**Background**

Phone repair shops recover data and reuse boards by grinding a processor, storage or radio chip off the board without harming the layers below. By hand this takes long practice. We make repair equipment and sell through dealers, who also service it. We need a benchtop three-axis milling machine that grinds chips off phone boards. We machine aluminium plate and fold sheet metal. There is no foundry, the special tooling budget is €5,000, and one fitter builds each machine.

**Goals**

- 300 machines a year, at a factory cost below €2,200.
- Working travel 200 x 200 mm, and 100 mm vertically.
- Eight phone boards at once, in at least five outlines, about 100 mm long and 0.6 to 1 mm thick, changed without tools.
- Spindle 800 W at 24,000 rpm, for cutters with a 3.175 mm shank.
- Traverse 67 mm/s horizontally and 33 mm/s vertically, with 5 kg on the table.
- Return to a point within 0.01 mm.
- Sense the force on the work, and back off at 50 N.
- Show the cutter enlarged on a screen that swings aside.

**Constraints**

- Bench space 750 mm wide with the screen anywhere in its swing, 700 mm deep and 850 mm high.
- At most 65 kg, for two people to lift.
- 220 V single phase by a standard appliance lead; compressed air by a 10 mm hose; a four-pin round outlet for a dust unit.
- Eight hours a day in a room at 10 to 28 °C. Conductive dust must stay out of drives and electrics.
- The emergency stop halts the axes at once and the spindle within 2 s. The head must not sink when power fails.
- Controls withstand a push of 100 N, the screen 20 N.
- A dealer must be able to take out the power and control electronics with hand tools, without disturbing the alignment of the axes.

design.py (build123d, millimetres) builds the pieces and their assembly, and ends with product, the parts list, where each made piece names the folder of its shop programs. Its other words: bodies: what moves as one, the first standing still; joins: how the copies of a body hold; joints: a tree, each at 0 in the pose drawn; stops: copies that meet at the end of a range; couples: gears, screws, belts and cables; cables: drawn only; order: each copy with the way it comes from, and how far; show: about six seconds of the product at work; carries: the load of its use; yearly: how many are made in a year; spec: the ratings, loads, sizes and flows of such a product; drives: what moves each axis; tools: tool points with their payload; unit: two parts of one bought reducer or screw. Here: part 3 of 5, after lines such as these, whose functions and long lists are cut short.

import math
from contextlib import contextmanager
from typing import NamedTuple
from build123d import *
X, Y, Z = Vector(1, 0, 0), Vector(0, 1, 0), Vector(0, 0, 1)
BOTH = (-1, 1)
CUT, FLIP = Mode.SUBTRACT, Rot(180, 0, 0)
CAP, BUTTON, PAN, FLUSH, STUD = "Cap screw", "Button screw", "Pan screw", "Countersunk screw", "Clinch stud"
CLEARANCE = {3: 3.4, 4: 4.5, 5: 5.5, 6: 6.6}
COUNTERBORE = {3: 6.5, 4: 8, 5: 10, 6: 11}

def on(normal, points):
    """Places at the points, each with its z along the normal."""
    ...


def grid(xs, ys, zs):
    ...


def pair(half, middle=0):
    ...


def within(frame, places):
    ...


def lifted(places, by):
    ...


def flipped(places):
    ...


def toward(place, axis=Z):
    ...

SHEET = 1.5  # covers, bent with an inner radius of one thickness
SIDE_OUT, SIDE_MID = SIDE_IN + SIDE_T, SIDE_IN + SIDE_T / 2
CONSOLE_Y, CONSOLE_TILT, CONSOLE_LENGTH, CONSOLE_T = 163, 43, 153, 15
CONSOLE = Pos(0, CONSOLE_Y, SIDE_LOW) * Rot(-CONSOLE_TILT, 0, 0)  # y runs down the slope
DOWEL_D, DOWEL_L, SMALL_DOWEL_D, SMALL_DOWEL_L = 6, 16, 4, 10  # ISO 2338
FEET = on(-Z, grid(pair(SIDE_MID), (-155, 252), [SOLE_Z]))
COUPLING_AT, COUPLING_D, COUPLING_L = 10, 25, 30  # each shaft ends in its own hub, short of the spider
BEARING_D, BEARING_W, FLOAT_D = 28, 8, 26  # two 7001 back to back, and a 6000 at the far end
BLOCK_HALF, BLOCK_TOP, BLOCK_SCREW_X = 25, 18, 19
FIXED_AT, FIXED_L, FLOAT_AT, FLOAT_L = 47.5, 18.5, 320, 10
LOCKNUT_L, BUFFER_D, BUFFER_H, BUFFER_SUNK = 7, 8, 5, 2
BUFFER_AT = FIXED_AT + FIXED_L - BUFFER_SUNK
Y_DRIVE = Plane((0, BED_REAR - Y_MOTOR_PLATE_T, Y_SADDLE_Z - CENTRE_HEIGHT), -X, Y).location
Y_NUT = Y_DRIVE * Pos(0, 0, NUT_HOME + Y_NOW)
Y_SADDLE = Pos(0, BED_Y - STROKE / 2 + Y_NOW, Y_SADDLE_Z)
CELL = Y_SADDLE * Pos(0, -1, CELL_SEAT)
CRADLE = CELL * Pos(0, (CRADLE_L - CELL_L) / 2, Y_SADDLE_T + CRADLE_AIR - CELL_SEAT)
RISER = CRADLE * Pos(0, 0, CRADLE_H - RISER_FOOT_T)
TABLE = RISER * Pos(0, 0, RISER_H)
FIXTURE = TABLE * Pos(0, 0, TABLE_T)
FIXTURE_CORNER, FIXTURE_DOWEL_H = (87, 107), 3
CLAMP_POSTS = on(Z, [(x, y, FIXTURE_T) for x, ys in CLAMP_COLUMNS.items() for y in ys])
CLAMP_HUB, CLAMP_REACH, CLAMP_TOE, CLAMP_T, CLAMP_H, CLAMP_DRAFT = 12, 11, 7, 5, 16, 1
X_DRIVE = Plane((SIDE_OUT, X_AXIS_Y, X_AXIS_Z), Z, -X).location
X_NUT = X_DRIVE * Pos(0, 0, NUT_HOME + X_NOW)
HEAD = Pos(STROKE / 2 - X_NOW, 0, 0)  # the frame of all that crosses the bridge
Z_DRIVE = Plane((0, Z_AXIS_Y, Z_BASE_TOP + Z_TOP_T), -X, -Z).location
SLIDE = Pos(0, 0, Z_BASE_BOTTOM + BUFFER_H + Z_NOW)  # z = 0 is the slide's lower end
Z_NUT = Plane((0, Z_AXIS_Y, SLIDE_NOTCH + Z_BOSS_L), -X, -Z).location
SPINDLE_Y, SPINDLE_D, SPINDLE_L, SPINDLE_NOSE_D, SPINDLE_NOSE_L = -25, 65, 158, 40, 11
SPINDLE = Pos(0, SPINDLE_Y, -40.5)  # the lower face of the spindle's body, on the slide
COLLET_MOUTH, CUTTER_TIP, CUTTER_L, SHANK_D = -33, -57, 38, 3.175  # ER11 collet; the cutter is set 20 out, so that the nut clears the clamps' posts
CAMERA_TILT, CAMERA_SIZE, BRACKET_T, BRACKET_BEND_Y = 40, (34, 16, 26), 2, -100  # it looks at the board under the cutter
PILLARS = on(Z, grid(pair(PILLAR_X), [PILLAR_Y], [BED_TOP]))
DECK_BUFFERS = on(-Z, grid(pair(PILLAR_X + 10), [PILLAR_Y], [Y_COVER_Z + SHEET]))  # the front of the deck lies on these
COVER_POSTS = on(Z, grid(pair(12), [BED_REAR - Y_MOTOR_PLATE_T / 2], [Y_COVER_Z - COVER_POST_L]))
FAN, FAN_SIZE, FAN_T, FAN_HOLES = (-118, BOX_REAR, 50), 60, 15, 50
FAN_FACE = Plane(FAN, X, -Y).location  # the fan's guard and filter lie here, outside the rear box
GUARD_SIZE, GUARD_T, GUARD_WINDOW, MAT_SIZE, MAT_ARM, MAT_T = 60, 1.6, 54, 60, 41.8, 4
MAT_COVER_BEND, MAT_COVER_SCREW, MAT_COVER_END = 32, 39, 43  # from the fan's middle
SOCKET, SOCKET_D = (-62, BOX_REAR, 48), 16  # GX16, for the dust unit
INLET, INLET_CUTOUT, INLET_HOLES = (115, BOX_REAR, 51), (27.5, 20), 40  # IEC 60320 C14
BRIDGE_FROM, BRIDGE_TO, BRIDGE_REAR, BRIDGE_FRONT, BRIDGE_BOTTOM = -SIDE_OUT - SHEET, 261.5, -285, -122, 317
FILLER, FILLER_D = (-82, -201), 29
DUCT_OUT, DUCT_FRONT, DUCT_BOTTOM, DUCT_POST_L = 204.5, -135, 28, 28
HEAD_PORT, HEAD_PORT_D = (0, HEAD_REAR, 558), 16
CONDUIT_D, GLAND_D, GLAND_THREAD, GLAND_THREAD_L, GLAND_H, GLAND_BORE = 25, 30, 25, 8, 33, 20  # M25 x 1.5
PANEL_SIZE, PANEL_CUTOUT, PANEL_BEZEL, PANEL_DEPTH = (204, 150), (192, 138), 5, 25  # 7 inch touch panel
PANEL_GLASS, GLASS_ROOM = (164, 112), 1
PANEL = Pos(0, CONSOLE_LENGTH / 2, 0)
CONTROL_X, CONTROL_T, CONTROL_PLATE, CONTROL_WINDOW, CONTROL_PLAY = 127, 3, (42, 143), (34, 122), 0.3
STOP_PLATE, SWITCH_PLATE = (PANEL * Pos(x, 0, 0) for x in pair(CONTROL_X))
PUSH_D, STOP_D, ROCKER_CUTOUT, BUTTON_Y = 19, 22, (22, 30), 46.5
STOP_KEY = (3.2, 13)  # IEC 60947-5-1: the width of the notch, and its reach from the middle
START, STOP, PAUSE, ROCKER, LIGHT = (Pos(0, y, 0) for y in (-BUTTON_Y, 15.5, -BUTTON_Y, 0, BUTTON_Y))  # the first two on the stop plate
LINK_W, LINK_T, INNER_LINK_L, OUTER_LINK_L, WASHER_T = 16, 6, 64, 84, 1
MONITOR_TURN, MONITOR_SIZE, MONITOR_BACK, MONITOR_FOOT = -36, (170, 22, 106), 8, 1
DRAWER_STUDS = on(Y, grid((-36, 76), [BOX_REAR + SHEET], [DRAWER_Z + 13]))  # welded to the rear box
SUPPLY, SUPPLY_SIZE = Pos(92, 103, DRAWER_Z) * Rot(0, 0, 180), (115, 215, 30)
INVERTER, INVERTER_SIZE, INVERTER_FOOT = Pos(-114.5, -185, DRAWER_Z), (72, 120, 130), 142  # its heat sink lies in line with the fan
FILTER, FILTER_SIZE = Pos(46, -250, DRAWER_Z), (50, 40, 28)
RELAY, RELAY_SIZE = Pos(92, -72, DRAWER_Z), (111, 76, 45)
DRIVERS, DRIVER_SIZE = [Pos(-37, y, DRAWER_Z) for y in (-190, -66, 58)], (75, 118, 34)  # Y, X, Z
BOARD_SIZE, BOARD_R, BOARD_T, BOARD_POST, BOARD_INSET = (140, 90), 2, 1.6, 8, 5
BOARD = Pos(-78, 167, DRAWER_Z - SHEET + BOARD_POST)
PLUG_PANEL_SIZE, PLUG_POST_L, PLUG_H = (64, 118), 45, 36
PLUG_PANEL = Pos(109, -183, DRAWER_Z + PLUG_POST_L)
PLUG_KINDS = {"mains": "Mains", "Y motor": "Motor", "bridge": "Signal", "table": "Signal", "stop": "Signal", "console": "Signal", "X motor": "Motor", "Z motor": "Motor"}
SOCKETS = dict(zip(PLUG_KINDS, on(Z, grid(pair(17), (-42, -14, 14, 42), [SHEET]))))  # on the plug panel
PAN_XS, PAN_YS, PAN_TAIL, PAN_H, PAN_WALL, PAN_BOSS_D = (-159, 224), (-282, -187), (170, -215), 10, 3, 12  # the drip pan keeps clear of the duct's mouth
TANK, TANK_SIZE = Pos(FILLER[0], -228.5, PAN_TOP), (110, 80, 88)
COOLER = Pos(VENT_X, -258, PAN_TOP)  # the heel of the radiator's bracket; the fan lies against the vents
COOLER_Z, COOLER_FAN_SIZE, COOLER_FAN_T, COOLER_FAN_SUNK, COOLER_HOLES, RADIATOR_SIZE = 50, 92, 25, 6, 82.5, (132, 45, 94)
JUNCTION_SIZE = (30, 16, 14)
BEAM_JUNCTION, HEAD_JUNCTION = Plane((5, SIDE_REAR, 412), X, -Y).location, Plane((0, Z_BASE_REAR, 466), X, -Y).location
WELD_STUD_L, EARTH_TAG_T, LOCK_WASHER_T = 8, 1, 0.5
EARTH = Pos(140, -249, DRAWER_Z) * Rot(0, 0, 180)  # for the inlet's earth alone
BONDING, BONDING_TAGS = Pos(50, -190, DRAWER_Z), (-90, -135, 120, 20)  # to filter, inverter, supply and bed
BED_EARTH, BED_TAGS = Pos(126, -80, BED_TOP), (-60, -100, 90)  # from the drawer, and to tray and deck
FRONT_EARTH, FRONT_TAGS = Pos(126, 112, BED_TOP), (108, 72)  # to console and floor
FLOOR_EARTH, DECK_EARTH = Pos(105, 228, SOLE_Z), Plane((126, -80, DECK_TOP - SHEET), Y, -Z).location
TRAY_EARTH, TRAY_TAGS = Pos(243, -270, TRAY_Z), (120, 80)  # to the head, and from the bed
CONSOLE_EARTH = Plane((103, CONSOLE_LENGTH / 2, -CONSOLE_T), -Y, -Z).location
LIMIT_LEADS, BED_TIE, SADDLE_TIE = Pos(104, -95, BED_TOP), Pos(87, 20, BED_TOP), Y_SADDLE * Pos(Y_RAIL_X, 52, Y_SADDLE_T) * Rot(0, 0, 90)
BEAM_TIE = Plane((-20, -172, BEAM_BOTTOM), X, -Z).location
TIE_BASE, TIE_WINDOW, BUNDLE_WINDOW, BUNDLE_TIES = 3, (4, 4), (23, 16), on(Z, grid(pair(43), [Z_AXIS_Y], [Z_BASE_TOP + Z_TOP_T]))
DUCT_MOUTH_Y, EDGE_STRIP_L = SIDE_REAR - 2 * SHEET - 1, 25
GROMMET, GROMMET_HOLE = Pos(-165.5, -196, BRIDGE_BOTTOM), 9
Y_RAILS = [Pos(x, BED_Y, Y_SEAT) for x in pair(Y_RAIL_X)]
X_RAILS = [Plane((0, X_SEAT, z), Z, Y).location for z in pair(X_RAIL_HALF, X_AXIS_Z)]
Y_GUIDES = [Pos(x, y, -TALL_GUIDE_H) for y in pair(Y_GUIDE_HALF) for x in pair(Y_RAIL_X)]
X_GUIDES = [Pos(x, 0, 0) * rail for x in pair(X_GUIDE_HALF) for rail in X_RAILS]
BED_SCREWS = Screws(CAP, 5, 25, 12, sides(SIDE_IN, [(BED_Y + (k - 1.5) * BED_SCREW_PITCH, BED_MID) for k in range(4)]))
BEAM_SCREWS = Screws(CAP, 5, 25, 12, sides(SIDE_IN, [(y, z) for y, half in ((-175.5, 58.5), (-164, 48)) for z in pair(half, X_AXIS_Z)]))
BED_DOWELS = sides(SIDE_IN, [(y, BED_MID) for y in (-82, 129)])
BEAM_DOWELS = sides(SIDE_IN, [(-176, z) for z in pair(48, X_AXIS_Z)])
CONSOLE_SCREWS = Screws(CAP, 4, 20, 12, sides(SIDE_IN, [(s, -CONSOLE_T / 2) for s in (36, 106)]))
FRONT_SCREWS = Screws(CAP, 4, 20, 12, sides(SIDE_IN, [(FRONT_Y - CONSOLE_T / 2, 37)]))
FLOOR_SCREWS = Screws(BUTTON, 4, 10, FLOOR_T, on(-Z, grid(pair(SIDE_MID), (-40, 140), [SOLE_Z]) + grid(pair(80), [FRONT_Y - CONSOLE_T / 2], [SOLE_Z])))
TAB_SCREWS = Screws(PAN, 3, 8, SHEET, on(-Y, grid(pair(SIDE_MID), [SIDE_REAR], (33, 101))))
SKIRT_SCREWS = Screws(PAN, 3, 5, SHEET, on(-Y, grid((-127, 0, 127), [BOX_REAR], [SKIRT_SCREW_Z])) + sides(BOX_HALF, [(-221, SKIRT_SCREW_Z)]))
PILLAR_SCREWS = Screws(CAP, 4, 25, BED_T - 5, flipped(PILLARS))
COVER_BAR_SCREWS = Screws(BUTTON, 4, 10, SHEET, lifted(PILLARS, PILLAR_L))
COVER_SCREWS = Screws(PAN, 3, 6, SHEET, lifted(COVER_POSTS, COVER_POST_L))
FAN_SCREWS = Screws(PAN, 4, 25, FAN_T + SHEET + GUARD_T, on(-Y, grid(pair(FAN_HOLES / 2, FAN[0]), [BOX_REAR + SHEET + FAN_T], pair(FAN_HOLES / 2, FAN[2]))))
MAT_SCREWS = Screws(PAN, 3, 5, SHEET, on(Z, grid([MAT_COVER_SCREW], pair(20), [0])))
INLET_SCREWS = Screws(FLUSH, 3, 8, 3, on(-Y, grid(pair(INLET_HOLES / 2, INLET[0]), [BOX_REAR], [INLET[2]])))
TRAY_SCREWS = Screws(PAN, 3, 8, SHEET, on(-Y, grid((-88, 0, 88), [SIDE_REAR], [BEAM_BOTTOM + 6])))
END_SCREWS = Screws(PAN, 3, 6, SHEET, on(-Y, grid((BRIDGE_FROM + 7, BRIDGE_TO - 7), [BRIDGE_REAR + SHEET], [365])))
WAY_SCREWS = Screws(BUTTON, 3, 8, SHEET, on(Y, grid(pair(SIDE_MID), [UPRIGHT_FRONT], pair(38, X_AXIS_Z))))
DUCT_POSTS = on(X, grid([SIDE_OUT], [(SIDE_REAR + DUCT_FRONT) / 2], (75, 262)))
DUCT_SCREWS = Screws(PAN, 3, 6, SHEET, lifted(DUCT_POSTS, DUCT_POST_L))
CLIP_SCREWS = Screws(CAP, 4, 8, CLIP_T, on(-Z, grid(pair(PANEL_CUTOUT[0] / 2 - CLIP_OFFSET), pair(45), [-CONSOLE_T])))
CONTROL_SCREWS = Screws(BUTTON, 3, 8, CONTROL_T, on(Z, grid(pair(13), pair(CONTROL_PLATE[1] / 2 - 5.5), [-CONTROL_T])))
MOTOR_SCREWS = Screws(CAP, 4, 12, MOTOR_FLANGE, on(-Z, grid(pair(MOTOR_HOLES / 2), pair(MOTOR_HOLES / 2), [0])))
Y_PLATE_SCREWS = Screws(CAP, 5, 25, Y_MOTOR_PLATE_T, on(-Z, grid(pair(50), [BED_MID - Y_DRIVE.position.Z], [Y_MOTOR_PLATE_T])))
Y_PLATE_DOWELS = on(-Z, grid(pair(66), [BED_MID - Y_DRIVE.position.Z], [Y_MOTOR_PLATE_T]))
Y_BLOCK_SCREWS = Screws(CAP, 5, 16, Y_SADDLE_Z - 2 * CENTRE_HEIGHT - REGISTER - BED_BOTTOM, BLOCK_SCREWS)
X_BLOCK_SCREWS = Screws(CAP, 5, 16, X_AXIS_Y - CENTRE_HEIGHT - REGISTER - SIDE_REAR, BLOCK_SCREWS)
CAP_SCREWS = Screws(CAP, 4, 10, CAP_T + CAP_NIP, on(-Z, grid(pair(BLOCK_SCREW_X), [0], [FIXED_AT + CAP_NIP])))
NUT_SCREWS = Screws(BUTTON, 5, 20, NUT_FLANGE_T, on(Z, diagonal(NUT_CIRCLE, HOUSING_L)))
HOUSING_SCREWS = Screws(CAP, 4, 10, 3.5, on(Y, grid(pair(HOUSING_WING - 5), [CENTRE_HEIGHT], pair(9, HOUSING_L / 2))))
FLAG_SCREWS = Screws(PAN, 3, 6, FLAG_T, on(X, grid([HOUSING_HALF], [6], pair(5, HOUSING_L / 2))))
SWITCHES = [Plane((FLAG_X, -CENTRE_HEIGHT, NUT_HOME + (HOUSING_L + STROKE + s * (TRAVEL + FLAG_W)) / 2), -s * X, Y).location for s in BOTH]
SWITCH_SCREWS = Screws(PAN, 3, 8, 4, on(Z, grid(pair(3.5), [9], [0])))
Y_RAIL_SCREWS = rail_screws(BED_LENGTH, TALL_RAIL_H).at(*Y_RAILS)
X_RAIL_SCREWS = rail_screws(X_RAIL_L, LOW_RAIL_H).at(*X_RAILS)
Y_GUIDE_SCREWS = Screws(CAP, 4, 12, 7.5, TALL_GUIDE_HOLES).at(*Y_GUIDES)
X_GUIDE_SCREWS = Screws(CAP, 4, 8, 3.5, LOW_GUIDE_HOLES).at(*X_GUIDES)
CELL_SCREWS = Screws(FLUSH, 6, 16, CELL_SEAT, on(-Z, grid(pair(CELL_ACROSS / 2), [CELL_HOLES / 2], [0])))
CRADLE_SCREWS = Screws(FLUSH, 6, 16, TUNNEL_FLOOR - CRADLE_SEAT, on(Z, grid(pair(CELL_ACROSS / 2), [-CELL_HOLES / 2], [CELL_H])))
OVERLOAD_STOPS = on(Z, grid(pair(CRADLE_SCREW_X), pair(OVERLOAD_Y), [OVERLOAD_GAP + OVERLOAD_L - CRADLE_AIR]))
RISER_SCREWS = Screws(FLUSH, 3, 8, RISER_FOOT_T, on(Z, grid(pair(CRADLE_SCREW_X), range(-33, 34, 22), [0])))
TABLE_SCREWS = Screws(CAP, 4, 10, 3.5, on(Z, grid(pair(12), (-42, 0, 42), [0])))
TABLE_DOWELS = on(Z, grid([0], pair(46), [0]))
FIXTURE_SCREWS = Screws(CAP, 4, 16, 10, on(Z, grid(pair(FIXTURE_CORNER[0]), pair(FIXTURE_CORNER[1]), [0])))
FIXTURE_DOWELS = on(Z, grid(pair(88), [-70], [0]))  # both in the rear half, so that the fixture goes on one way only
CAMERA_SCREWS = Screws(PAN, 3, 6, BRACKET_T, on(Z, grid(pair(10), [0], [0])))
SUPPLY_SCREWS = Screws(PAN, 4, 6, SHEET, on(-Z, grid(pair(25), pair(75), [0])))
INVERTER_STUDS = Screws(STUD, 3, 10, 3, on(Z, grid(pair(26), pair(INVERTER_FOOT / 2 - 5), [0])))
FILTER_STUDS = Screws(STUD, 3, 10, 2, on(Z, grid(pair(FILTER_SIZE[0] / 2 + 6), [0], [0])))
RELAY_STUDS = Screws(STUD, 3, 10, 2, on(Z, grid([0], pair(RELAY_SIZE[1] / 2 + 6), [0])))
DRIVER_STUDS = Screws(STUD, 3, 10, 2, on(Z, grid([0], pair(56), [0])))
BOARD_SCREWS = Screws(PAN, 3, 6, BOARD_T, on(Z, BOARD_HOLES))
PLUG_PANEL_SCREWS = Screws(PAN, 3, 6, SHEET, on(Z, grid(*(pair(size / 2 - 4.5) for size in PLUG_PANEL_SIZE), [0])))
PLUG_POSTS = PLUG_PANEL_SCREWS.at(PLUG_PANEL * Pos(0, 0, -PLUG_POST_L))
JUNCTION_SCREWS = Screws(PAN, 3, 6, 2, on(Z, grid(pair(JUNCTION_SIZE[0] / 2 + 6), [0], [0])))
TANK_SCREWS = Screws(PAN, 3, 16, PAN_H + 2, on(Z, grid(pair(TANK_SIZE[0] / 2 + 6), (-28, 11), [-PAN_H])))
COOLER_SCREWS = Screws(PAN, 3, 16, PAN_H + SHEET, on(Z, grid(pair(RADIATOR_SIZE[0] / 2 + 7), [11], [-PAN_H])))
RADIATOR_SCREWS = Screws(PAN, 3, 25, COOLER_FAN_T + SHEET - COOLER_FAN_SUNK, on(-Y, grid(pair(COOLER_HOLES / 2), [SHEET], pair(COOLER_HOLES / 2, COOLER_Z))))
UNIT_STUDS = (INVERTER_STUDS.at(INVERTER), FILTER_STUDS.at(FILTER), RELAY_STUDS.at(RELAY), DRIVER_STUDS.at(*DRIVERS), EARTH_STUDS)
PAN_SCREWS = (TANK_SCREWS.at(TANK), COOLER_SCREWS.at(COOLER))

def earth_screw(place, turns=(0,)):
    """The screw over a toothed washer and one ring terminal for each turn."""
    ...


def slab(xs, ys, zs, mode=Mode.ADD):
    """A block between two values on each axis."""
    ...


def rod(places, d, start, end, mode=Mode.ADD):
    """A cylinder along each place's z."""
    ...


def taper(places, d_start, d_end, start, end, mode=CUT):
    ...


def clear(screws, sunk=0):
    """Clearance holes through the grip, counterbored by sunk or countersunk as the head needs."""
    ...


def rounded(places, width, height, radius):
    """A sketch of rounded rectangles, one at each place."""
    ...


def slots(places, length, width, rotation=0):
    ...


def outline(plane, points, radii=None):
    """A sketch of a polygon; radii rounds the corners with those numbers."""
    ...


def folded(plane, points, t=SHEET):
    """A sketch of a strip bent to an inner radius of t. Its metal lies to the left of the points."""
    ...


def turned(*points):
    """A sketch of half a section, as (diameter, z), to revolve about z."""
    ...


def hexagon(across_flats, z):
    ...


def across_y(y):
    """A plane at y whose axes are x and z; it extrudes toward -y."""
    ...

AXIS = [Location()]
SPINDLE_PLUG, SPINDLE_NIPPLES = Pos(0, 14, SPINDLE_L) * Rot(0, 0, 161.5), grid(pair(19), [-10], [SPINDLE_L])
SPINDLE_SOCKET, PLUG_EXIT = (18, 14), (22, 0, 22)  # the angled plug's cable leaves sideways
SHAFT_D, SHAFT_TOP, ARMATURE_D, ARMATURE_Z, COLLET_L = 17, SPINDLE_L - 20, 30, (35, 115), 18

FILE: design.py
def make_spindle():
    with BuildPart() as spindle:
        seam = SPINDLE_L - 28
        revolve(turned((0, -SPINDLE_NOSE_L), (SPINDLE_NOSE_D, -SPINDLE_NOSE_L), (SPINDLE_NOSE_D, 0), (SPINDLE_D - 2, 0), (SPINDLE_D, 1), (SPINDLE_D, seam),
                       (SPINDLE_D - 1, seam + 0.5), (SPINDLE_D, seam + 1), (SPINDLE_D, SPINDLE_L - 1), (SPINDLE_D - 2, SPINDLE_L), (0, SPINDLE_L)))
        rod(AXIS, SHAFT_D + 0.06, -SPINDLE_NOSE_L, SHAFT_TOP + 1, CUT)
        rod(AXIS, ARMATURE_D + 0.6, ARMATURE_Z[0] - 0.1, ARMATURE_Z[1] + 0.1, CUT)
        rod([SPINDLE_PLUG], SPINDLE_SOCKET[0], 0, SPINDLE_SOCKET[1])
        rod(on(Z, SPINDLE_NIPPLES), 10, 0, 12)
    return spindle.part


def make_spindle_plug():
    (d, high), (reach, _, z) = SPINDLE_SOCKET, PLUG_EXIT
    with BuildPart() as plug:
        revolve(turned((d, high - 8), (d + 4, high - 8), (d + 4, high + 2), (d, high + 2), (d, z + 6), (d - 4, z + 8), (0, z + 8), (0, high), (d, high)))
        rod(on(X, [(0, 0, z)]), 11, 0, reach)
    return plug.part


def make_spindle_shaft():
    with BuildPart() as shaft:
        revolve(turned((11, COLLET_MOUTH), (14, COLLET_MOUTH), (14, COLLET_MOUTH + 10), (SHAFT_D, COLLET_MOUTH + 10), (SHAFT_D, SHAFT_TOP), (0, SHAFT_TOP),
                       (0, COLLET_MOUTH + 25), (7, COLLET_MOUTH + 25), (7, COLLET_MOUTH + 14.5)))  # ER11 taper, M14 x 0.75
        rod(AXIS, ARMATURE_D, *ARMATURE_Z)
        for s in BOTH:
            slab((s * 6.5, s * SHAFT_D), pair(SHAFT_D), (COLLET_MOUTH + 11, COLLET_MOUTH + 19), CUT)  # flats for a 13 spanner
    return shaft.part


def make_collet():
    bore = SHANK_D - 0.04  # the nut draws the jaws into the taper, and so onto the shank
    with BuildPart() as collet:
        revolve(turned((bore, -3.5), (8, -3.5), (11, -1.5), (11, 0), (7, COLLET_L - 3.5), (bore, COLLET_L - 3.5)))
        for turn, zs in ((0, (-4, 11)), (90, (-4, 11)), (45, (0, COLLET_L)), (135, (0, COLLET_L))):
            with Locations(Rot(0, 0, turn)):
                slab(pair(6), pair(0.15), zs, CUT)
    return collet.part


def make_collet_nut():
    with BuildPart() as nut:
        revolve(turned((8, -3.5), (8, -4), (15, -4), (19, -1.5), (19, 8), (14, 8), (14, -1.5), (11, -1.5)))
        with PolarLocations(17 / 2 + 2, 6):
            Box(4, 12, 6, mode=CUT)
    return nut.part


def make_cutter():
    with BuildPart() as cutter:
        revolve(turned((0, 0), (1, 0), (1, 3), (SHANK_D, 7), (SHANK_D, CUTTER_L), (0, CUTTER_L)))
    return cutter.part


def make_ring_lamp():
    with BuildPart() as lamp:
        revolve(turned((SPINDLE_NOSE_D, 0), (58, 0), (58, -10), (56, -10), (44, -8), (44, -10), (SPINDLE_NOSE_D, -10)))
    return lamp.part


def make_camera():
    wide, deep, high = CAMERA_SIZE
    with BuildPart() as camera:
        extrude(rounded([Plane((0, 0, -high / 2), X, Y)], wide, high, 2), deep / 2, both=True)
        slab(pair(10), (-deep / 2, 0.4 - deep / 2), pair(7, -high / 2), CUT)
        lens = on(Y, [(0, deep / 2, -high / 2)])
        rod(lens, 16, 0, 14)
        rod(lens, 12, 12, 14, CUT)
        rod(CAMERA_SCREWS.places, 3, -6, 0, CUT)
    return camera.part


# The jointed pipe hangs from the air block: it drops straight, then its last three joints turn it toward the cutter.
PIPE_D, PIPE_LINK, PIPE_STRAIGHT, PIPE_TURNS, NOZZLE_L = 13, 14, 6, (14, 28, 45), 24
PIPE_LINKS = [Pos(0, 0, -12 - k * PIPE_LINK) for k in range(PIPE_STRAIGHT - 1)]
for turn in PIPE_TURNS:
    PIPE_LINKS.append(Pos((PIPE_LINKS[-1] * Pos(0, 0, -PIPE_LINK)).position) * Rot(0, turn, 0))
NOZZLE = PIPE_LINKS.pop()


def make_air_pipe():
    with BuildPart() as pipe:
        rod(AXIS, 8, 0, 8)
        extrude(hexagon(12, 0), -7)
        with Locations(*PIPE_LINKS):
            Sphere(PIPE_D / 2)
        taper(PIPE_LINKS, PIPE_D - 1, 7, -PIPE_LINK + 2, -3, Mode.ADD)
        rod(AXIS, 8, -10, 0)
        with Locations(NOZZLE):
            Sphere(PIPE_D / 2 - 1.5)
        rod(AXIS, 4, -12, 8, CUT)
        rod(PIPE_LINKS, 4, -PIPE_LINK - 0.5, 0.5, CUT)
        rod([NOZZLE], 4, -PIPE_D, 0.5, CUT)
    return pipe.part


def make_nozzle():
    with BuildPart() as nozzle:
        revolve(turned((3, -1), (PIPE_D, -1), (PIPE_D, -5), (9, -9), (4.5, -NOZZLE_L), (3, -NOZZLE_L)))
        Sphere(PIPE_D / 2 - 1.5, mode=CUT)
    return nozzle.part


def make_hose_fitting():
    with BuildPart() as fitting:
        extrude(hexagon(12, 0), 6)
        rod(AXIS, 8, -7, 0)
        rod(AXIS, 11, 6, 14)
        rod(AXIS, 4, -7, 14, CUT)
    return fitting.part


def make_air_port():
    """An elbow bulkhead push-in fitting; z = 0 lies on the wall, z points out."""
    with BuildPart() as port:
        revolve(turned((0, -22), (14, -22), (14, -10), (HEAD_PORT_D, -10), (HEAD_PORT_D, 0), (28, 0), (28, 1.5), (17, 1.5), (17, 20), (12, 20), (12, 8), (0, 8)))
        extrude(hexagon(19, 1.5), 7)
        rod(AXIS, 8, -19, 9, CUT)
        rod(on(-Y, [(0, 0, -16)]), 6, 0, 8, CUT)  # the hose inside leaves downward
    return port.part


def make_port_collar():
    with BuildPart() as collar:
        revolve(turned((10, 14), (12, 14), (12, 20), (14, 20), (14, 22), (17, 22), (17, 24), (10, 24)))
    return collar.part


def make_gland():
    """A push-in conduit fitting; z = 0 lies on the cover."""
    with BuildPart() as gland:
        revolve(turned((GLAND_BORE, -GLAND_THREAD_L), (GLAND_THREAD, -GLAND_THREAD_L), (GLAND_THREAD, 0), (GLAND_D - 1, 0), (GLAND_D - 1, 8), (GLAND_D, 9), (GLAND_D, GLAND_H - 5),
                       (GLAND_D - 2, GLAND_H - 4), (GLAND_D - 2, GLAND_H - 2), (GLAND_D + 1, GLAND_H - 2), (GLAND_D + 1, GLAND_H),
                       (CONDUIT_D + 0.6, GLAND_H), (CONDUIT_D + 0.6, 6), (GLAND_BORE, 6)))
        slab(pair(6), (-GLAND_D, 1.2 - GLAND_D / 2 + 0.6), (16, 24), CUT)  # window of the latch
        slab(pair(2.5), (0.3 - GLAND_D / 2, 2 - GLAND_D / 2), (17.5, 22.5))
        for s in BOTH:
            for z in (13, 18, 23):
                slab((s * (GLAND_D / 2 - 1), s * (GLAND_D / 2 + 0.8)), pair(4), (z, z + 2))  # grip ribs
    return gland.part


# ================================================================ panel parts
def make_fan(size, thickness, holes, hole_d, sunk=0):
    with BuildPart() as fan:
        extrude(rounded(AXIS, size, size, 4), thickness)
        rod(AXIS, size - 3, 0, thickness, CUT)
        corners = on(Z, grid(pair(holes / 2), pair(holes / 2), [0]))
        rod(corners, hole_d, 0, thickness, CUT)
        if sunk:
            rod(corners, COUNTERBORE[3], thickness - sunk, thickness, CUT)
        rod(AXIS, 0.45 * size, 0, thickness - 1)
        slab(pair(size / 2 - 1), pair(1.2), (0, 1.5))
        slab(pair(1.2), pair(size / 2 - 1), (0, 1.5))
        with Locations(*[Rot(0, 0, k * 360 / 7) * Pos(0.33 * size, 0, thickness / 2 + 0.5) * Rot(35, 0, 0) for k in range(7)]):
            Box(0.25 * size, 0.22 * size, 0.8)
    return fan.part


def fan_grille(start, end):
    """A round window with bars across it."""
    rod(AXIS, GUARD_WINDOW, start, end, CUT)
    for x in range(-21, 22, 7):
        slab(pair(0.75, x), pair(GUARD_WINDOW / 2 + 1), (start, end))


def make_fan_guard():
    with BuildPart() as guard:
        extrude(rounded(AXIS, GUARD_SIZE, GUARD_SIZE, 4), GUARD_T)
        fan_grille(0, GUARD_T)
        rod(on(Z, grid(pair(FAN_HOLES / 2), pair(FAN_HOLES / 2), [0])), CLEARANCE[4], 0, GUARD_T, CUT)
    return guard.part


def make_filter_mat():
    """Its corners are cut out for the heads of the fan's screws, which keep it in place."""
    with BuildPart() as mat:
        for wide, high in ((MAT_SIZE, MAT_ARM), (MAT_ARM, MAT_SIZE)):
            slab(pair(wide / 2), pair(high / 2), (GUARD_T, GUARD_T + MAT_T))
    return mat.part


def make_filter_cover():
    """It holds the mat on the guard, between the heads of the fan's screws."""
    under = GUARD_T + MAT_T
    with BuildPart() as cover:
        section = [(-GUARD_SIZE / 2, under), (MAT_COVER_BEND, under), (MAT_COVER_BEND, 0), (MAT_COVER_END, 0)]
        extrude(folded(across_y(0), section), GUARD_SIZE / 2, both=True)
        fan_grille(under, under + SHEET)
        clear(MAT_SCREWS)
    return cover.part


def make_socket(pins=4, live=False):
    """A socket that carries mains has sunk contacts in place of pins."""
    contacts = [Rot(0, 0, 45 + k * 360 / pins) * Pos(3.5 if pins < 6 else 4.5, 0, 0) for k in range(pins)]
    floor = 7 if live else 1
    with BuildPart() as socket:
        revolve(turned((0, -12), (SOCKET_D, -12), (SOCKET_D, 0), (19, 0), (19, 2), (SOCKET_D, 2), (SOCKET_D, 8), (13, 8), (13, floor), (0, floor)))
        rod(contacts, 1.8 if pins < 6 else 1, 1, 7, CUT if live else Mode.ADD)
    return socket.part


def make_plug():
    with BuildPart() as plug:
        revolve(turned((SOCKET_D, 2.5), (19, 2.5), (19, 12), (15, 12), (15, PLUG_H - 8), (12, PLUG_H - 6), (12, PLUG_H), (0, PLUG_H), (0, 8), (SOCKET_D, 8)))
    return plug.part


def make_inlet():
    """y is up; z = 0 lies on the wall, and z points out."""
    ear, (wide, high) = INLET_HOLES / 2, INLET_CUTOUT
    with BuildPart() as inlet:
        flange = [(ear + 9, 0), (14, 11.5), (-14, 11.5), (-ear - 9, 0), (-14, -11.5), (14, -11.5)]
        extrude(outline(Plane.XY, flange, {0: 5, 3: 5}), INLET_SCREWS.grip)
        extrude(rounded(AXIS, wide - 0.4, high - 0.4, 2), -18)
        extrude(outline(Plane.XY.offset(3), [(12, -8), (12, 3), (7, 8), (-7, 8), (-12, 3), (-12, -8)]), -16, mode=CUT)
        for x, y in ((-7, -2), (0, 2), (7, -2)):
            slab(pair(1, x), pair(2, y), (-24, 1))
        clear(INLET_SCREWS._replace(places=on(Z, grid(pair(ear), [0], [0]))))
    return inlet.part


def make_touch_panel():
    wide, high = PANEL_CUTOUT
    with BuildPart() as panel:
        extrude(rounded(AXIS, *PANEL_SIZE, 3), PANEL_BEZEL)
        extrude(rounded(AXIS, wide - 0.6, high - 0.6, 5.5), -CONSOLE_T)
        extrude(rounded(AXIS, wide - 30, high - 30, 4), -PANEL_DEPTH)
        slab(*(pair(size / 2 + GLASS_ROOM) for size in PANEL_GLASS), (PANEL_BEZEL - 2, PANEL_BEZEL), CUT)
        slab(pair(13), (PANEL_SIZE[1] / 2 - 12, PANEL_SIZE[1] / 2 - 9.5), (-12, PANEL_BEZEL), CUT)  # SD card slot
        rod(CLIP_SCREWS.places, 4, -8, 0, CUT)
    return panel.part


def make_glass(wide, high):
    with BuildPart() as glass:
        slab(pair(wide / 2), pair(high / 2), (0, 1))
    return glass.part


def make_push_button():
    with BuildPart() as button:
        revolve(turned((0, -36), (15, -36), (15, -20), (PUSH_D, -20), (PUSH_D, 0), (PUSH_D + 3, 0), (PUSH_D + 1, 2), (15, 2), (15, 1), (14, 1), (14, 3), (0, 3)))
    return button.part


def make_stop_button():
    with BuildPart() as button:
        revolve(turned((0, -44), (STOP_D - 1, -44), (STOP_D - 1, -18), (STOP_D, -18), (STOP_D, 0), (29, 0), (29, 4), (24, 12), (16, 12), (16, 20),
                       (36, 20), (38, 22), (38, 30), (30, 35), (0, 37)))
        slab(pair(STOP_KEY[0] / 2 - 0.1), (0, STOP_KEY[1] - 0.3), (0.5 - CONTROL_T, 0))  # its key
    return button.part


def make_rocker():
    wide, high = ROCKER_CUTOUT
    with BuildPart() as rocker:
        extrude(rounded(AXIS, wide + 3, high + 3, 2), 2)
        extrude(rounded(AXIS, wide - 0.2, high - 0.2, 2), -26)
        extrude(outline(Plane.YZ, [(-12, 2), (12, 2), (12, 7), (0, 4), (-12, 3)]), 8.5, both=True)
        for s in BOTH:
            barb = [(s * (high / 2 - 1), -CONTROL_T), (s * (high / 2 + 0.5), -CONTROL_T), (s * (high / 2 - 1), -18)]
            extrude(outline(Plane.YZ, barb), 6, both=True)
            slab(pair(wide), (s * (high / 2 - 3), s * (high / 2 - 1.2)), (-16, -1), CUT)
    return rocker.part


MONITOR_MID = MONITOR_FOOT + MONITOR_SIZE[2] / 2
MONITOR_LEAD, LEAD_BOOT_D, MONITOR_GLASS = Vector(-45, MONITOR_BACK - 2.5, -LINK_T), 6, (154, 88)
KNOB_SCREW_L = 15
# The monitor swivels until the boot of its lead meets the outer link.
BOOT_AT = MONITOR_TURN + math.degrees(math.atan2(MONITOR_LEAD.Y, MONITOR_LEAD.X))
BOOT_STOP = math.degrees(math.asin((LINK_W + LEAD_BOOT_D) / 2 / math.hypot(MONITOR_LEAD.X, MONITOR_LEAD.Y)))
MONITOR_RANGE = (round(BOOT_STOP - BOOT_AT, 1), round(360 - BOOT_STOP - BOOT_AT, 1))


def make_monitor():
    """z is its swivel axis, and the screen faces +y."""
    (wide, deep, high), foot = MONITOR_SIZE, MONITOR_FOOT
    with BuildPart() as monitor:
        extrude(rounded([Plane((0, MONITOR_BACK, MONITOR_MID), X, Y)], wide, high, 4), deep)
        fillet(monitor.faces().sort_by(Axis.Y)[0].edges(), 3)
        extrude(outline(across_y(MONITOR_BACK), [(-15, foot), (15, foot), (15, foot + 87), (-15, foot + 87)], {2: 12, 3: 12}), 6)  # the spine
        slab(pair(19), (MONITOR_BACK - 9, MONITOR_BACK), (foot, foot + 19))
        rod(AXIS, 14, 0, foot + 19)
        slab(pair(2.5), (0, MONITOR_BACK - 3), (foot + 19, foot + 51), CUT)
        for proud, z in ((9, 9), (6, 60)):
            rod(on(-Y, grid(pair(10.5), [MONITOR_BACK - proud], [foot + z])), 4, -2, 0, CUT)  # the spine's screws
        rod(AXIS, 5, 0, 12, CUT)
        slab(pair(7, MONITOR_LEAD.X), (MONITOR_BACK - 7, MONITOR_BACK), (foot + 8, foot + 16))
        rod([Pos(MONITOR_LEAD)], LEAD_BOOT_D, 0, LINK_T + foot + 8)
        for k in range(5):
            slab(pair(9, MONITOR_LEAD.X - 7), (MONITOR_BACK, MONITOR_BACK + 1), pair(0.75, MONITOR_MID + 5 + 4 * k), CUT)  # loudspeaker
        rod(on(-Y, grid(pair(wide / 2 - 8), [MONITOR_BACK], pair(high / 2 - 8, MONITOR_MID))), 4, -2, 0, CUT)
        slab(pair(MONITOR_GLASS[0] / 2 + GLASS_ROOM), (MONITOR_BACK + deep - 2, MONITOR_BACK + deep), pair(MONITOR_GLASS[1] / 2 + GLASS_ROOM, MONITOR_MID), CUT)
    return monitor.part


def make_thumb_screw():
    with BuildPart() as screw:
        revolve(turned((0, -KNOB_SCREW_L), (5, -KNOB_SCREW_L), (5, 0), (10, 0), (10, 2), (24, 2), (24, 8), (0, 9)))
        with Locations((0, 0, 6)), PolarLocations(14, 6):
            Cylinder(4, 10, mode=CUT)
    return screw.part


# ================================================================ electrics and cooling
def case(size):
    """The case of a unit that stands on z = 0."""
    extrude(rounded(AXIS, size[0], size[1], 1.5), size[2])


def ears(screws, under=0):
    """A lug under each of a unit's screws or nuts; under is what lies between the lug and the thread."""
    extrude(rounded(lifted(screws.places, under), 16, 16, 3), screws.grip - under)
    clear(screws)


def make_supply():
    wide, long, high = SUPPLY_SIZE
    with BuildPart() as supply:
        case(SUPPLY_SIZE)
        slab(pair(wide / 2 - 2), (long / 2 - 16, long / 2), (8, high), CUT)
        slab(pair(44), (long / 2 - 16, long / 2 - 2), (8, 20))  # terminal strip
        extrude(slots([Pos(x, 60, high) for x in range(-40, 41, 10)], 30, 4, 90), -1, mode=CUT)
        rod([Pos(0, -55, high)], 56, -1, 0, CUT)
        rod(SUPPLY_SCREWS.places, 4, -6, 0, CUT)
    return supply.part


def make_inverter():
    wide, long, high = INVERTER_SIZE
    with BuildPart() as inverter:
        case(INVERTER_SIZE)
        extrude(rounded(AXIS, wide, INVERTER_FOOT, 3), INVERTER_STUDS.grip)
        clear(INVERTER_STUDS)
        for x in range(-28, 29, 8):
            slab(pair(3, x), pair(long / 2), (6, 50), CUT)  # heat sink
        slab(pair(wide / 2 - 4), (-long / 2, 20 - long / 2), (high - 6, high), CUT)  # the terminals' screws are reached from above
    return inverter.part


def make_filter():
    with BuildPart() as unit:
        case(FILTER_SIZE)
        ears(FILTER_STUDS)
    return unit.part


def make_relay():
    wide, long, high = RELAY_SIZE
    with BuildPart() as relay:
        case(RELAY_SIZE)
        ears(RELAY_STUDS)
        for y in pair(long / 2 - 6):
            slab(pair(wide / 2 - 6), pair(3, y), (high - 3, high), CUT)  # terminals
    return relay.part


def make_driver():
    wide, long, high = DRIVER_SIZE
    with BuildPart() as driver:
        slab(pair(wide / 2), pair(long / 2), (0, DRIVER_STUDS.grip))
        slab(pair(wide / 2), pair(long / 2 - 9), (0, high))
        for y in pair(24):
            slab((wide / 2, wide / 2 + 10), pair(17, y), (14, 28))  # plug-in terminals: signals, and power with the motor
        for x in range(-30, 31, 10):
            slab(pair(2, x), pair(long / 2), (high - 5, high), CUT)
        clear(DRIVER_STUDS)
    return driver.part


TANK_RETURN, TANK_OUTLET = on(X, [(TANK_SIZE[0] / 2 + 8, -5.5, 30), (TANK_SIZE[0] / 2 + 8, 27, 14)])
FLOW_SWITCH_L = 30


def make_tank():
    wide, deep, high = TANK_SIZE
    with BuildPart() as tank:
        extrude(rounded(AXIS, wide, deep, 6), high)
        ears(TANK_SCREWS, PAN_H)
        filler = FILLER[1] - TANK.position.Y
        rod([Pos(0, filler, high)], 24, 0, 10)
        slab(pair(9), pair(1.25, filler), (high + 7, high + 10), CUT)  # the cap is turned with a coin, through the cover
        rod([TANK_RETURN, TANK_OUTLET], 15, -8, 0)
        rod([TANK_RETURN], 10, -8, 0, CUT)  # M10 x 1
    return tank.part


def make_flow_switch():
    with BuildPart() as switch:
        extrude(hexagon(17, 0), 6)
        revolve(turned((4, -7), (10, -7), (10, 0), (16, 0), (16, FLOW_SWITCH_L - 8), (8, FLOW_SWITCH_L - 8), (8, FLOW_SWITCH_L), (4, FLOW_SWITCH_L)))
        rod(AXIS, 4, 0, 6, CUT)
    return switch.part


RADIATOR_PORTS = [on(s * X, [(s * RADIATOR_SIZE[0] / 2, SHEET + RADIATOR_SIZE[1] / 2, COOLER_Z + s * 20)])[0] for s in BOTH]


def make_radiator():
    wide, deep, high = RADIATOR_SIZE
    with BuildPart() as radiator:
        slab(pair(wide / 2), (SHEET, SHEET + deep), pair(high / 2, COOLER_Z))
        for k in range(-5, 6):
            slab(pair(38), (SHEET, SHEET + deep), pair(2.5, COOLER_Z + 7.5 * k), CUT)
        rod(RADIATOR_PORTS, 10, 0, 6)
        rod(RADIATOR_SCREWS.places, 3, -6, 0, CUT)
    return radiator.part


def make_junction_block():
    with BuildPart() as block:
        case(JUNCTION_SIZE)
        ears(JUNCTION_SCREWS)
        rod(on(Z, grid(range(-12, 13, 4), pair(4), [JUNCTION_SIZE[2]])), 2.5, -3, 0, CUT)
    return block.part


def make_grommet():
    with BuildPart() as grommet:
        revolve(turned((5, -1.5), (12, -1.5), (12, 0), (GROMMET_HOLE, 0), (GROMMET_HOLE, SHEET), (11, SHEET), (GROMMET_HOLE, SHEET + 1.5), (5, SHEET + 1.5)))
    return grommet.part


def make_edge_strip():
    """It grips the sheet's edge, which lies along x; the sheet runs on toward -y."""
    with BuildPart() as strip:
        extrude(rounded([Plane((0, -2, SHEET / 2), Y, X)], 7, SHEET + 3, 1.5), EDGE_STRIP_L / 2, both=True)
        slab(pair(EDGE_STRIP_L), (-7, 0), (0, SHEET), CUT)
    return strip.part


def make_tie(wide, high):
    """A cable tie on its self-adhesive mount; the cables run along y."""
    with BuildPart() as tie:
        extrude(rounded(AXIS, max(wide, 13), 13, 1.5), TIE_BASE)
        window = [Plane((0, 0, TIE_BASE + high / 2), X, Y)]
        extrude(rounded(window, wide + 2, high + 2, 2.5), 1.5, both=True)
        extrude(rounded(window, wide, high, 1.5), 1.5, both=True, mode=CUT)
    return tie.part


def make_earth_tag():
    with BuildPart() as tag:
        rod(AXIS, 9, 0, EARTH_TAG_T)
        slab((0, 16), pair(2.5), (0, EARTH_TAG_T))
        rod(on(X, [(9, 0, 2.5)]), 5, 0, 8)
        rod(AXIS, 4.3, 0, EARTH_TAG_T, CUT)
    return tag.part


# ================================================================ where each copy goes, in the order of assembly
PLACES, BODIES, JOINS, ORDER = {}, {"frame": []}, [], []
bench = [ORDER]


def copies(piece, body, places):
    """Adds copies of a piece to a body, and gives their names."""
    known = PLACES.setdefault(piece, [])
    names = [f"{piece}-{len(known) + k + 1}" for k in range(len(places))]
    known.extend(places)
    BODIES.setdefault(body, []).extend(names)
    return names


def step(names, way=None, travel=60, path=None):
    move = {"path": path} if path else {"from": [round(v, 6) for v in way], "travel": travel} if way else {}
    bench[-1].append({"put": names, **move})
    return names


def fit(piece, body, places, way=None, travel=60, path=None):
    return step(copies(piece, body, places), way, travel, path)


def push_in(piece, body, places, travel=40, axis=Z):
    """Each copy goes in along its own axis; those that come from one side share a step."""
    names, ways = copies(piece, body, places), [tuple(round(v, 6) for v in toward(place, axis)) for place in places]
    for way in dict.fromkeys(ways):
        step([name for name, w in zip(names, ways) if w == way], Vector(way), travel)
    return names


def drive(screws, body, side=0, path=None):
    piece = f"{screws.kind} M{screws.m}x{screws.length}"
    places = [place for place in lifted(screws.places, screws.grip) if place.position.X * side >= 0]
    return fit(piece, body, places, path=path) if path else push_in(piece, body, places, screws.length + 5)


def join(how, firsts, seconds):
    JOINS.extend([a, b, how] for a, b in zip(firsts, seconds * len(firsts) if len(seconds) == 1 else seconds))


@contextmanager
def aside(name, way=None, travel=60, path=None):
    """What is built on the bench first, and then fitted as one."""
    bench.append([])
    yield
    steps = bench.pop()
    bench[-1].append({"group": name, "steps": steps})
    step([f"@{name}"], way, travel, path)


def bearing(name, shaft_body, housing_body, place, way, travel=60):
    """A push fit on its journal and in its seat."""
    step(copies(f"{name} inner ring", shaft_body, [place]) + copies(f"{name} outer ring", housing_body, [place]), way, travel)


def floating_bearing(name, clip, shaft_body, housing_body, place, width, shaft):
    """Clipped on the screw's far end; its outer ring slides in the housing."""
    bearing(name, shaft_body, housing_body, place, toward(place))
    join("snap", fit(clip, shaft_body, [place * Pos(0, 0, width)], -toward(place, X), 20), shaft)


def tag(place, turns=(0,), k=0):
    """Where the kth ring terminal of an earth point lies."""
    return place * Pos(0, 0, LOCK_WASHER_T + k * EARTH_TAG_T) * Rot(0, 0, turns[k])


def weld_studs(places, sheet):
    join("weld", push_in("Weld stud", "frame", places, 20), sheet)


def earth(body, place, turns=(0,), stud=False):
    """Ring terminals on a toothed washer, which bites through the coat: on a stud, or else under a screw."""
    screw = earth_screw(place, turns)
    push_in("Lock washer", body, [place], 20)
    for k in range(len(turns)):
        push_in("Earth tag", body, [tag(place, turns, k)], 20)
    if stud:
        push_in("Nut M4", body, lifted([place], screw.grip), 20)
    else:
        drive(screw, body)


def clinch(screws, sheet, t=SHEET, body="frame"):
    """Presses the studs, or a nut for each screw, into the far side of a sheet."""
    far = lifted(screws.places, -t)
    if screws.kind == STUD:
        join("press", push_in(f"{STUD} M{screws.m}", body, far, 20, -Z), sheet)
    else:
        join("press", push_in("Clinch nut", body, flipped(far), 10), sheet)


def mount(unit, places, screws, travel=60):
    """Lowers a unit onto its place, and fastens it with screws or with nuts on its studs."""
    fit(unit, "frame", places, Z, travel)
    if screws.kind == STUD:
        push_in(f"Lock nut M{screws.m}", "frame", lifted(screws.at(*places).places, screws.grip), 20)
    else:
        drive(screws.at(*places), "frame")


def dowels(places, body, into):
    join("press", push_in("Dowel", body, lifted(places, -DOWEL_L / 2)), into)


def small_dowels(places, body, into, proud=SMALL_DOWEL_L / 2):
    join("press", push_in("Small dowel", body, lifted(places, proud - SMALL_DOWEL_L), 20), into)


def stepper(axis, body, frame, coupling):
    rotor = copies("Stepper rotor", f"{axis} screw", [frame])
    step(copies("Stepper", body, [frame]) + rotor, -toward(frame), 60)
    join("clamp", coupling, rotor)
    drive(MOTOR_SCREWS.at(frame), body)


def ball_screw_drive(axis, body, frame, nut_at, block_screws):
    """The limit switches, and the screw with its nut, bearings and coupling: the same on X and Y. Gives its coupling and its two buffers."""
    along, up, turning, stops = toward(frame), toward(frame, Y), f"{axis} screw", []
    fit("Limit switch", "frame", within(frame, SWITCHES), up)
    drive(SWITCH_SCREWS.at(*within(frame, SWITCHES)), "frame")
    with aside(f"{axis} screw set", up, 80):
        screw = copies("Ball screw", turning, [frame])
        step(screw + copies("Ball nut", body, [nut_at]))
        fit("Nut housing", body, [nut_at], -along, 220)
        drive(NUT_SCREWS.at(nut_at), body)
        fit("Limit flag", body, [nut_at], toward(frame, X))
        drive(FLAG_SCREWS.at(nut_at), body)
        fixed = fit("Fixed block", "frame", [frame], -along)
        for k in (1, 0):
            bearing("Bearing 7001", turning, "frame", frame * Pos(0, 0, FIXED_AT + k * BEARING_W), -along)
        fit("Locknut M12", turning, [frame * Pos(0, 0, FIXED_AT)], -along)  # before the cap, so that a spanner has room
        fit("Bearing cap", "frame", [frame], -along)
        drive(CAP_SCREWS.at(frame), "frame")
        coupling = fit("Coupling", turning, [frame * Pos(0, 0, COUPLING_AT)], -along)
        join("clamp", coupling, screw)
        floating_bearing("Bearing 6000", "E-clip", turning, "frame", frame * Pos(0, 0, FLOAT_AT + 1), BEARING_W, screw)
        floating = fit("Floating block", "frame", [frame], along)
        for block, buffer in ((fixed, frame * Pos(BLOCK_SCREW_X, 0, BUFFER_AT) * FLIP), (floating, frame * Pos(BLOCK_SCREW_X, 0, FLOAT_AT))):
            path = [[round(v, 6) for v in move] for move in (toward(buffer) * -BUFFER_H, toward(frame, X) * 30)]
            stops += fit("Buffer", "frame", [buffer], path=path)
            join("glue", stops[-1:], block)
    drive(block_screws.at(frame), "frame")
    return coupling, stops


def guides(piece, body, places, along, travel):
    """Two blocks slide on from each end of a pair of rails."""
    fit(piece, body, places[:2], -along, travel)
    fit(piece, body, places[2:], along, travel)


def panel_part(piece, nut, places, wall, body="frame"):
    """A part that goes through a wall, with its nut behind."""
    names = push_in(piece, body, places, 60)
    push_in(nut, body, flipped(lifted(places, -wall)), 60)
    return names


# The Y axis is built on the bed.
bed = fit("Bed", "frame", AXIS)
dowels(BED_DOWELS + within(Y_DRIVE, Y_PLATE_DOWELS), "frame", bed)
fit("Deck pillar", "frame", PILLARS, Z, 20)
drive(PILLAR_SCREWS, "frame")
earth("frame", BED_EARTH, BED_TAGS)
earth("frame", FRONT_EARTH, FRONT_TAGS)
join("glue", fit("Cable tie", "frame", [BED_TIE], Z, 20), bed)
fit("Y rail", "frame", Y_RAILS, Z)
drive(Y_RAIL_SCREWS, "frame")
guides("Tall guide block", "table", within(Y_SADDLE, Y_GUIDES), Y, 220)
y_coupling, y_stops = ball_screw_drive("Y", "table", Y_DRIVE, Y_NUT, Y_BLOCK_SCREWS)
fit("Y motor plate", "frame", [Y_DRIVE], -Y)
drive(Y_PLATE_SCREWS.at(Y_DRIVE), "frame")
stepper("Y", "frame", Y_DRIVE * Rot(0, 0, -90), y_coupling)
with aside("saddle", Z):
    saddle = fit("Y saddle", "table", [Y_SADDLE])
    join("glue", fit("Cable tie", "table", [SADDLE_TIE], Z, 20), saddle)
    fit("Load cell", "table", [CELL], Z)
    drive(CELL_SCREWS.at(CELL), "table")
drive(Y_GUIDE_SCREWS.at(Y_SADDLE), "table")
drive(HOUSING_SCREWS.at(Y_NUT), "table")  # on Y and X these come last, once the nut has found its place at the fixed bearing
fit("Cradle", "table", [CRADLE], Z, 30)
drive(CRADLE_SCREWS.at(CELL), "table")
push_in("Overload stop", "table", within(CRADLE, OVERLOAD_STOPS), 30)  # each is set with a feeler gauge and thread locker
push_in("Cover post", "frame", COVER_POSTS, 20)
y_cover = fit("Y cover", "frame", AXIS, Z, 20)
drive(COVER_SCREWS, "frame")
drive(COVER_BAR_SCREWS, "frame")
join("glue", fit("Buffer", "frame", DECK_BUFFERS, Z, 20), y_cover)
with aside("riser", Z, 20):
    riser = fit("Riser", "table", [RISER])
    small_dowels(within(TABLE, TABLE_DOWELS), "table", riser, 4)
drive(RISER_SCREWS.at(RISER), "table")

# Bed, beam, front plate and console are screwed to one side plate, and the other closes the frame; then all their screws are tightened.
fit("Monitor side plate", "frame", AXIS, -X)
drive(BED_SCREWS, "frame", -1)

with aside("beam", X):
    beam = fit("Beam", "frame", AXIS)
    dowels(BEAM_DOWELS, "frame", beam)
    fit("X rail", "frame", X_RAILS, Y)
    drive(X_RAIL_SCREWS, "frame")
    x_coupling, x_stops = ball_screw_drive("X", "carriage", X_DRIVE, X_NUT, X_BLOCK_SCREWS)
    guides("Low guide block", "carriage", within(HEAD, X_GUIDES), X, 200)
    fit("X saddle", "carriage", [HEAD], Y)
    drive(X_GUIDE_SCREWS.at(HEAD), "carriage")
    drive(HOUSING_SCREWS.at(X_NUT), "carriage")
    fit("Junction block", "frame", [BEAM_JUNCTION], -Y)
    drive(JUNCTION_SCREWS.at(BEAM_JUNCTION), "frame")
    join("glue", fit("Cable tie", "frame", [BEAM_TIE], -Z, 20), beam)
drive(BEAM_SCREWS, "frame", -1)
fit("Front plate", "frame", AXIS, Y)
drive(FRONT_SCREWS, "frame", -1)
with aside("console", toward(CONSOLE), 120):
    fit("Console", "frame", [CONSOLE])
    panel = CONSOLE * PANEL
    touch = step(copies("Touch panel", "frame", [panel]) + copies("Touch glass", "frame", [panel * Pos(0, 0, PANEL_BEZEL - 2)]), toward(CONSOLE))
    join("glue", touch[:1], touch[1:])
    fit("Panel clip", "frame", [panel * Pos(place.position) * Rot(0, 0, 180 * (place.position.X < 0)) * FLIP for place in CLIP_SCREWS.places], -toward(CONSOLE))
    drive(CLIP_SCREWS.at(panel), "frame")
    with aside("stop plate", toward(CONSOLE)):
        fit("Stop plate", "frame", [CONSOLE * STOP_PLATE])
        panel_part("Push button", "Button nut", [CONSOLE * STOP_PLATE * START], CONTROL_T)
        panel_part("Emergency stop", "Stop nut", [CONSOLE * STOP_PLATE * STOP], CONTROL_T)
    with aside("switch plate", toward(CONSOLE)):
        switch_plate = fit("Switch plate", "frame", [CONSOLE * SWITCH_PLATE])
        panel_part("Push button", "Button nut", within(CONSOLE * SWITCH_PLATE, [PAUSE, LIGHT]), CONTROL_T)
        join("snap", push_in("Mains switch", "frame", [CONSOLE * SWITCH_PLATE * ROCKER]), switch_plate)
    drive(CONTROL_SCREWS.at(CONSOLE * STOP_PLATE, CONSOLE * SWITCH_PLATE), "frame")
    earth("frame", CONSOLE * CONSOLE_EARTH)
drive(CONSOLE_SCREWS.at(CONSOLE), "frame", -1)
fit("Duct side plate", "frame", AXIS, X)
for side_screws in (BED_SCREWS, BEAM_SCREWS, FRONT_SCREWS, CONSOLE_SCREWS.at(CONSOLE)):
    drive(side_screws, "frame", 1)
stepper("X", "frame", X_DRIVE, x_coupling)
fit("Way cover", "frame", AXIS, Y)
drive(WAY_SCREWS, "frame")

with aside("floor", -Z):
    floor = fit("Floor", "frame", AXIS)
    weld_studs([FLOOR_EARTH], floor)
    earth("frame", FLOOR_EARTH, stud=True)
drive(FLOOR_SCREWS, "frame")
push_in("Foot", "frame", FEET)

# The electrics are built and wired on the bench, on their drawer, and slide in from the rear with the rear box.
with aside("electrics", -Y, 420):
    rear_box = fit("Rear box", "frame", AXIS)
    clinch(SKIRT_SCREWS, rear_box)
    clinch(INLET_SCREWS, rear_box)
    clinch(MAT_SCREWS.at(FAN_FACE), rear_box)
    weld_studs(DRAWER_STUDS, rear_box)
    fit("Base fan", "frame", [Plane(FAN, X, -Y).location * Pos(0, 0, -SHEET) * FLIP], Y)  # it blows inward, so that no dust is drawn in at the deck's slot
    fit("Fan guard", "frame", [FAN_FACE], -Y)
    drive(FAN_SCREWS, "frame")
    push_in("Lock nut M4", "frame", flipped(FAN_SCREWS.places), 20)
    fit("Filter mat", "frame", [FAN_FACE], -Y, 20)
    fit("Filter cover", "frame", [FAN_FACE], -Y, 20)
    drive(MAT_SCREWS.at(FAN_FACE), "frame")
    panel_part("Dust unit socket", "Socket nut", on(-Y, [SOCKET]), SHEET)
    fit("Mains inlet", "frame", [Plane(INLET, X, -Y).location], -Y)
    drive(INLET_SCREWS, "frame")
    with aside("drawer", Y, 110):
        drawer = fit("Drawer", "frame", AXIS)
        for drawer_screws in (*UNIT_STUDS, PLUG_POSTS):
            clinch(drawer_screws, drawer)
        join("press", fit("Clinch standoff", "frame", lifted(BOARD_SCREWS.at(BOARD).places, -BOARD_POST), -Z, 20), drawer)
    push_in("Lock washer", "frame", lifted(DRAWER_STUDS, SHEET), 20)
    push_in("Nut M4", "frame", lifted(DRAWER_STUDS, SHEET + LOCK_WASHER_T), 20)
    earth("frame", EARTH, stud=True)
    earth("frame", BONDING, BONDING_TAGS, stud=True)
    mount("Power supply", [SUPPLY], SUPPLY_SCREWS)
    mount("Mains filter", [FILTER], FILTER_STUDS, 120)
    mount("Stop relay", [RELAY], RELAY_STUDS)
    mount("Stepper driver", DRIVERS, DRIVER_STUDS, 120)
    mount("Inverter", [INVERTER], INVERTER_STUDS, 120)
    mount("Control board", [BOARD], BOARD_SCREWS)
    push_in("Panel post", "frame", PLUG_POSTS.places, 120)
    with aside("plug panel", Z, 80):
        fit("Plug panel", "frame", [PLUG_PANEL])
        for use, kind in PLUG_KINDS.items():
            panel_part(f"{kind} socket", "Socket nut", [PLUG_PANEL * SOCKETS[use]], SHEET)
    drive(PLUG_PANEL_SCREWS.at(PLUG_PANEL), "frame")
drive(TAB_SCREWS, "frame")

# The machine's leads are plugged in from above, and the deck closes the base.
for use, kind in PLUG_KINDS.items():
    push_in(f"{kind} plug", "frame", [PLUG_PANEL * SOCKETS[use]], 70)
with aside("deck", path=[[0, 0, 55], [0, -480, 0]]):
    deck = fit("Deck", "frame", AXIS)
    weld_studs([DECK_EARTH], deck)
    earth("frame", DECK_EARTH, stud=True)
drive(SKIRT_SCREWS, "frame")

# The cooling set is built on the bridge's tray.
with aside("tray", path=[[0, 0, -125], [0, -260, 0]]):
    tray = fit("Bridge tray", "frame", AXIS)
    for tray_screws in (END_SCREWS, *PAN_SCREWS):
        clinch(tray_screws, tray)
    weld_studs([TRAY_EARTH], tray)
    earth("frame", TRAY_EARTH, TRAY_TAGS, stud=True)
    join("clamp", fit("Edge strip", "frame", [Pos((SIDE_OUT + DUCT_OUT) / 2, DUCT_MOUTH_Y, BRIDGE_BOTTOM)], Y, 15), tray)
    join("snap", fit("Grommet", "frame", [GROMMET], -Z, 20), tray)
    fit("Drip pan", "frame", AXIS, Z, 130)
    mount("Pump and tank", [TANK], TANK_SCREWS, 130)
    push_in("Flow switch", "frame", [TANK * TANK_RETURN], 20)
    mount("Radiator bracket", [COOLER], COOLER_SCREWS, 130)
    fit("Radiator", "frame", [COOLER], Z, 130)
    fit("Radiator fan", "frame", [COOLER * Plane((0, 0, COOLER_Z), X, -Y).location], -Y)
    drive(RADIATOR_SCREWS.at(COOLER), "frame")
drive(TRAY_SCREWS, "frame")
push_in("Duct post", "frame", DUCT_POSTS)
fit("Duct", "frame", AXIS, X)
drive(DUCT_SCREWS, "frame")

# Table and fixture.
with aside("table top", Z, 40):
    table = fit("Table", "table", [TABLE])
    small_dowels(within(FIXTURE, FIXTURE_DOWELS), "table", table, FIXTURE_DOWEL_H)
drive(TABLE_SCREWS.at(TABLE), "table")
with aside("fixture", Z, 40):
    fit("Fixture", "table", [FIXTURE])
    CLAMPS = [FIXTURE * Pos(post.position) * Rot(0, 0, 0 if post.position.X < 0 else 180) for post in CLAMP_POSTS]
    step([copies("Swing clamp", f"clamp {k + 1}", [place])[0] for k, place in enumerate(CLAMPS)], Z, 20)
    fit("Clamp spring", "table", lifted(CLAMPS, CLAMP_T), Z, 20)
    fit("Clamp post", "table", CLAMPS, Z, 30)
drive(FIXTURE_SCREWS.at(FIXTURE), "table")

# The Z unit is built on the bench, and screwed to the X saddle.
HEAD_DRIVE, HEAD_SLIDE = HEAD * Z_DRIVE, HEAD * SLIDE
HEAD_NUT, HEAD_SPINDLE = HEAD_SLIDE * Z_NUT, HEAD_SLIDE * SPINDLE
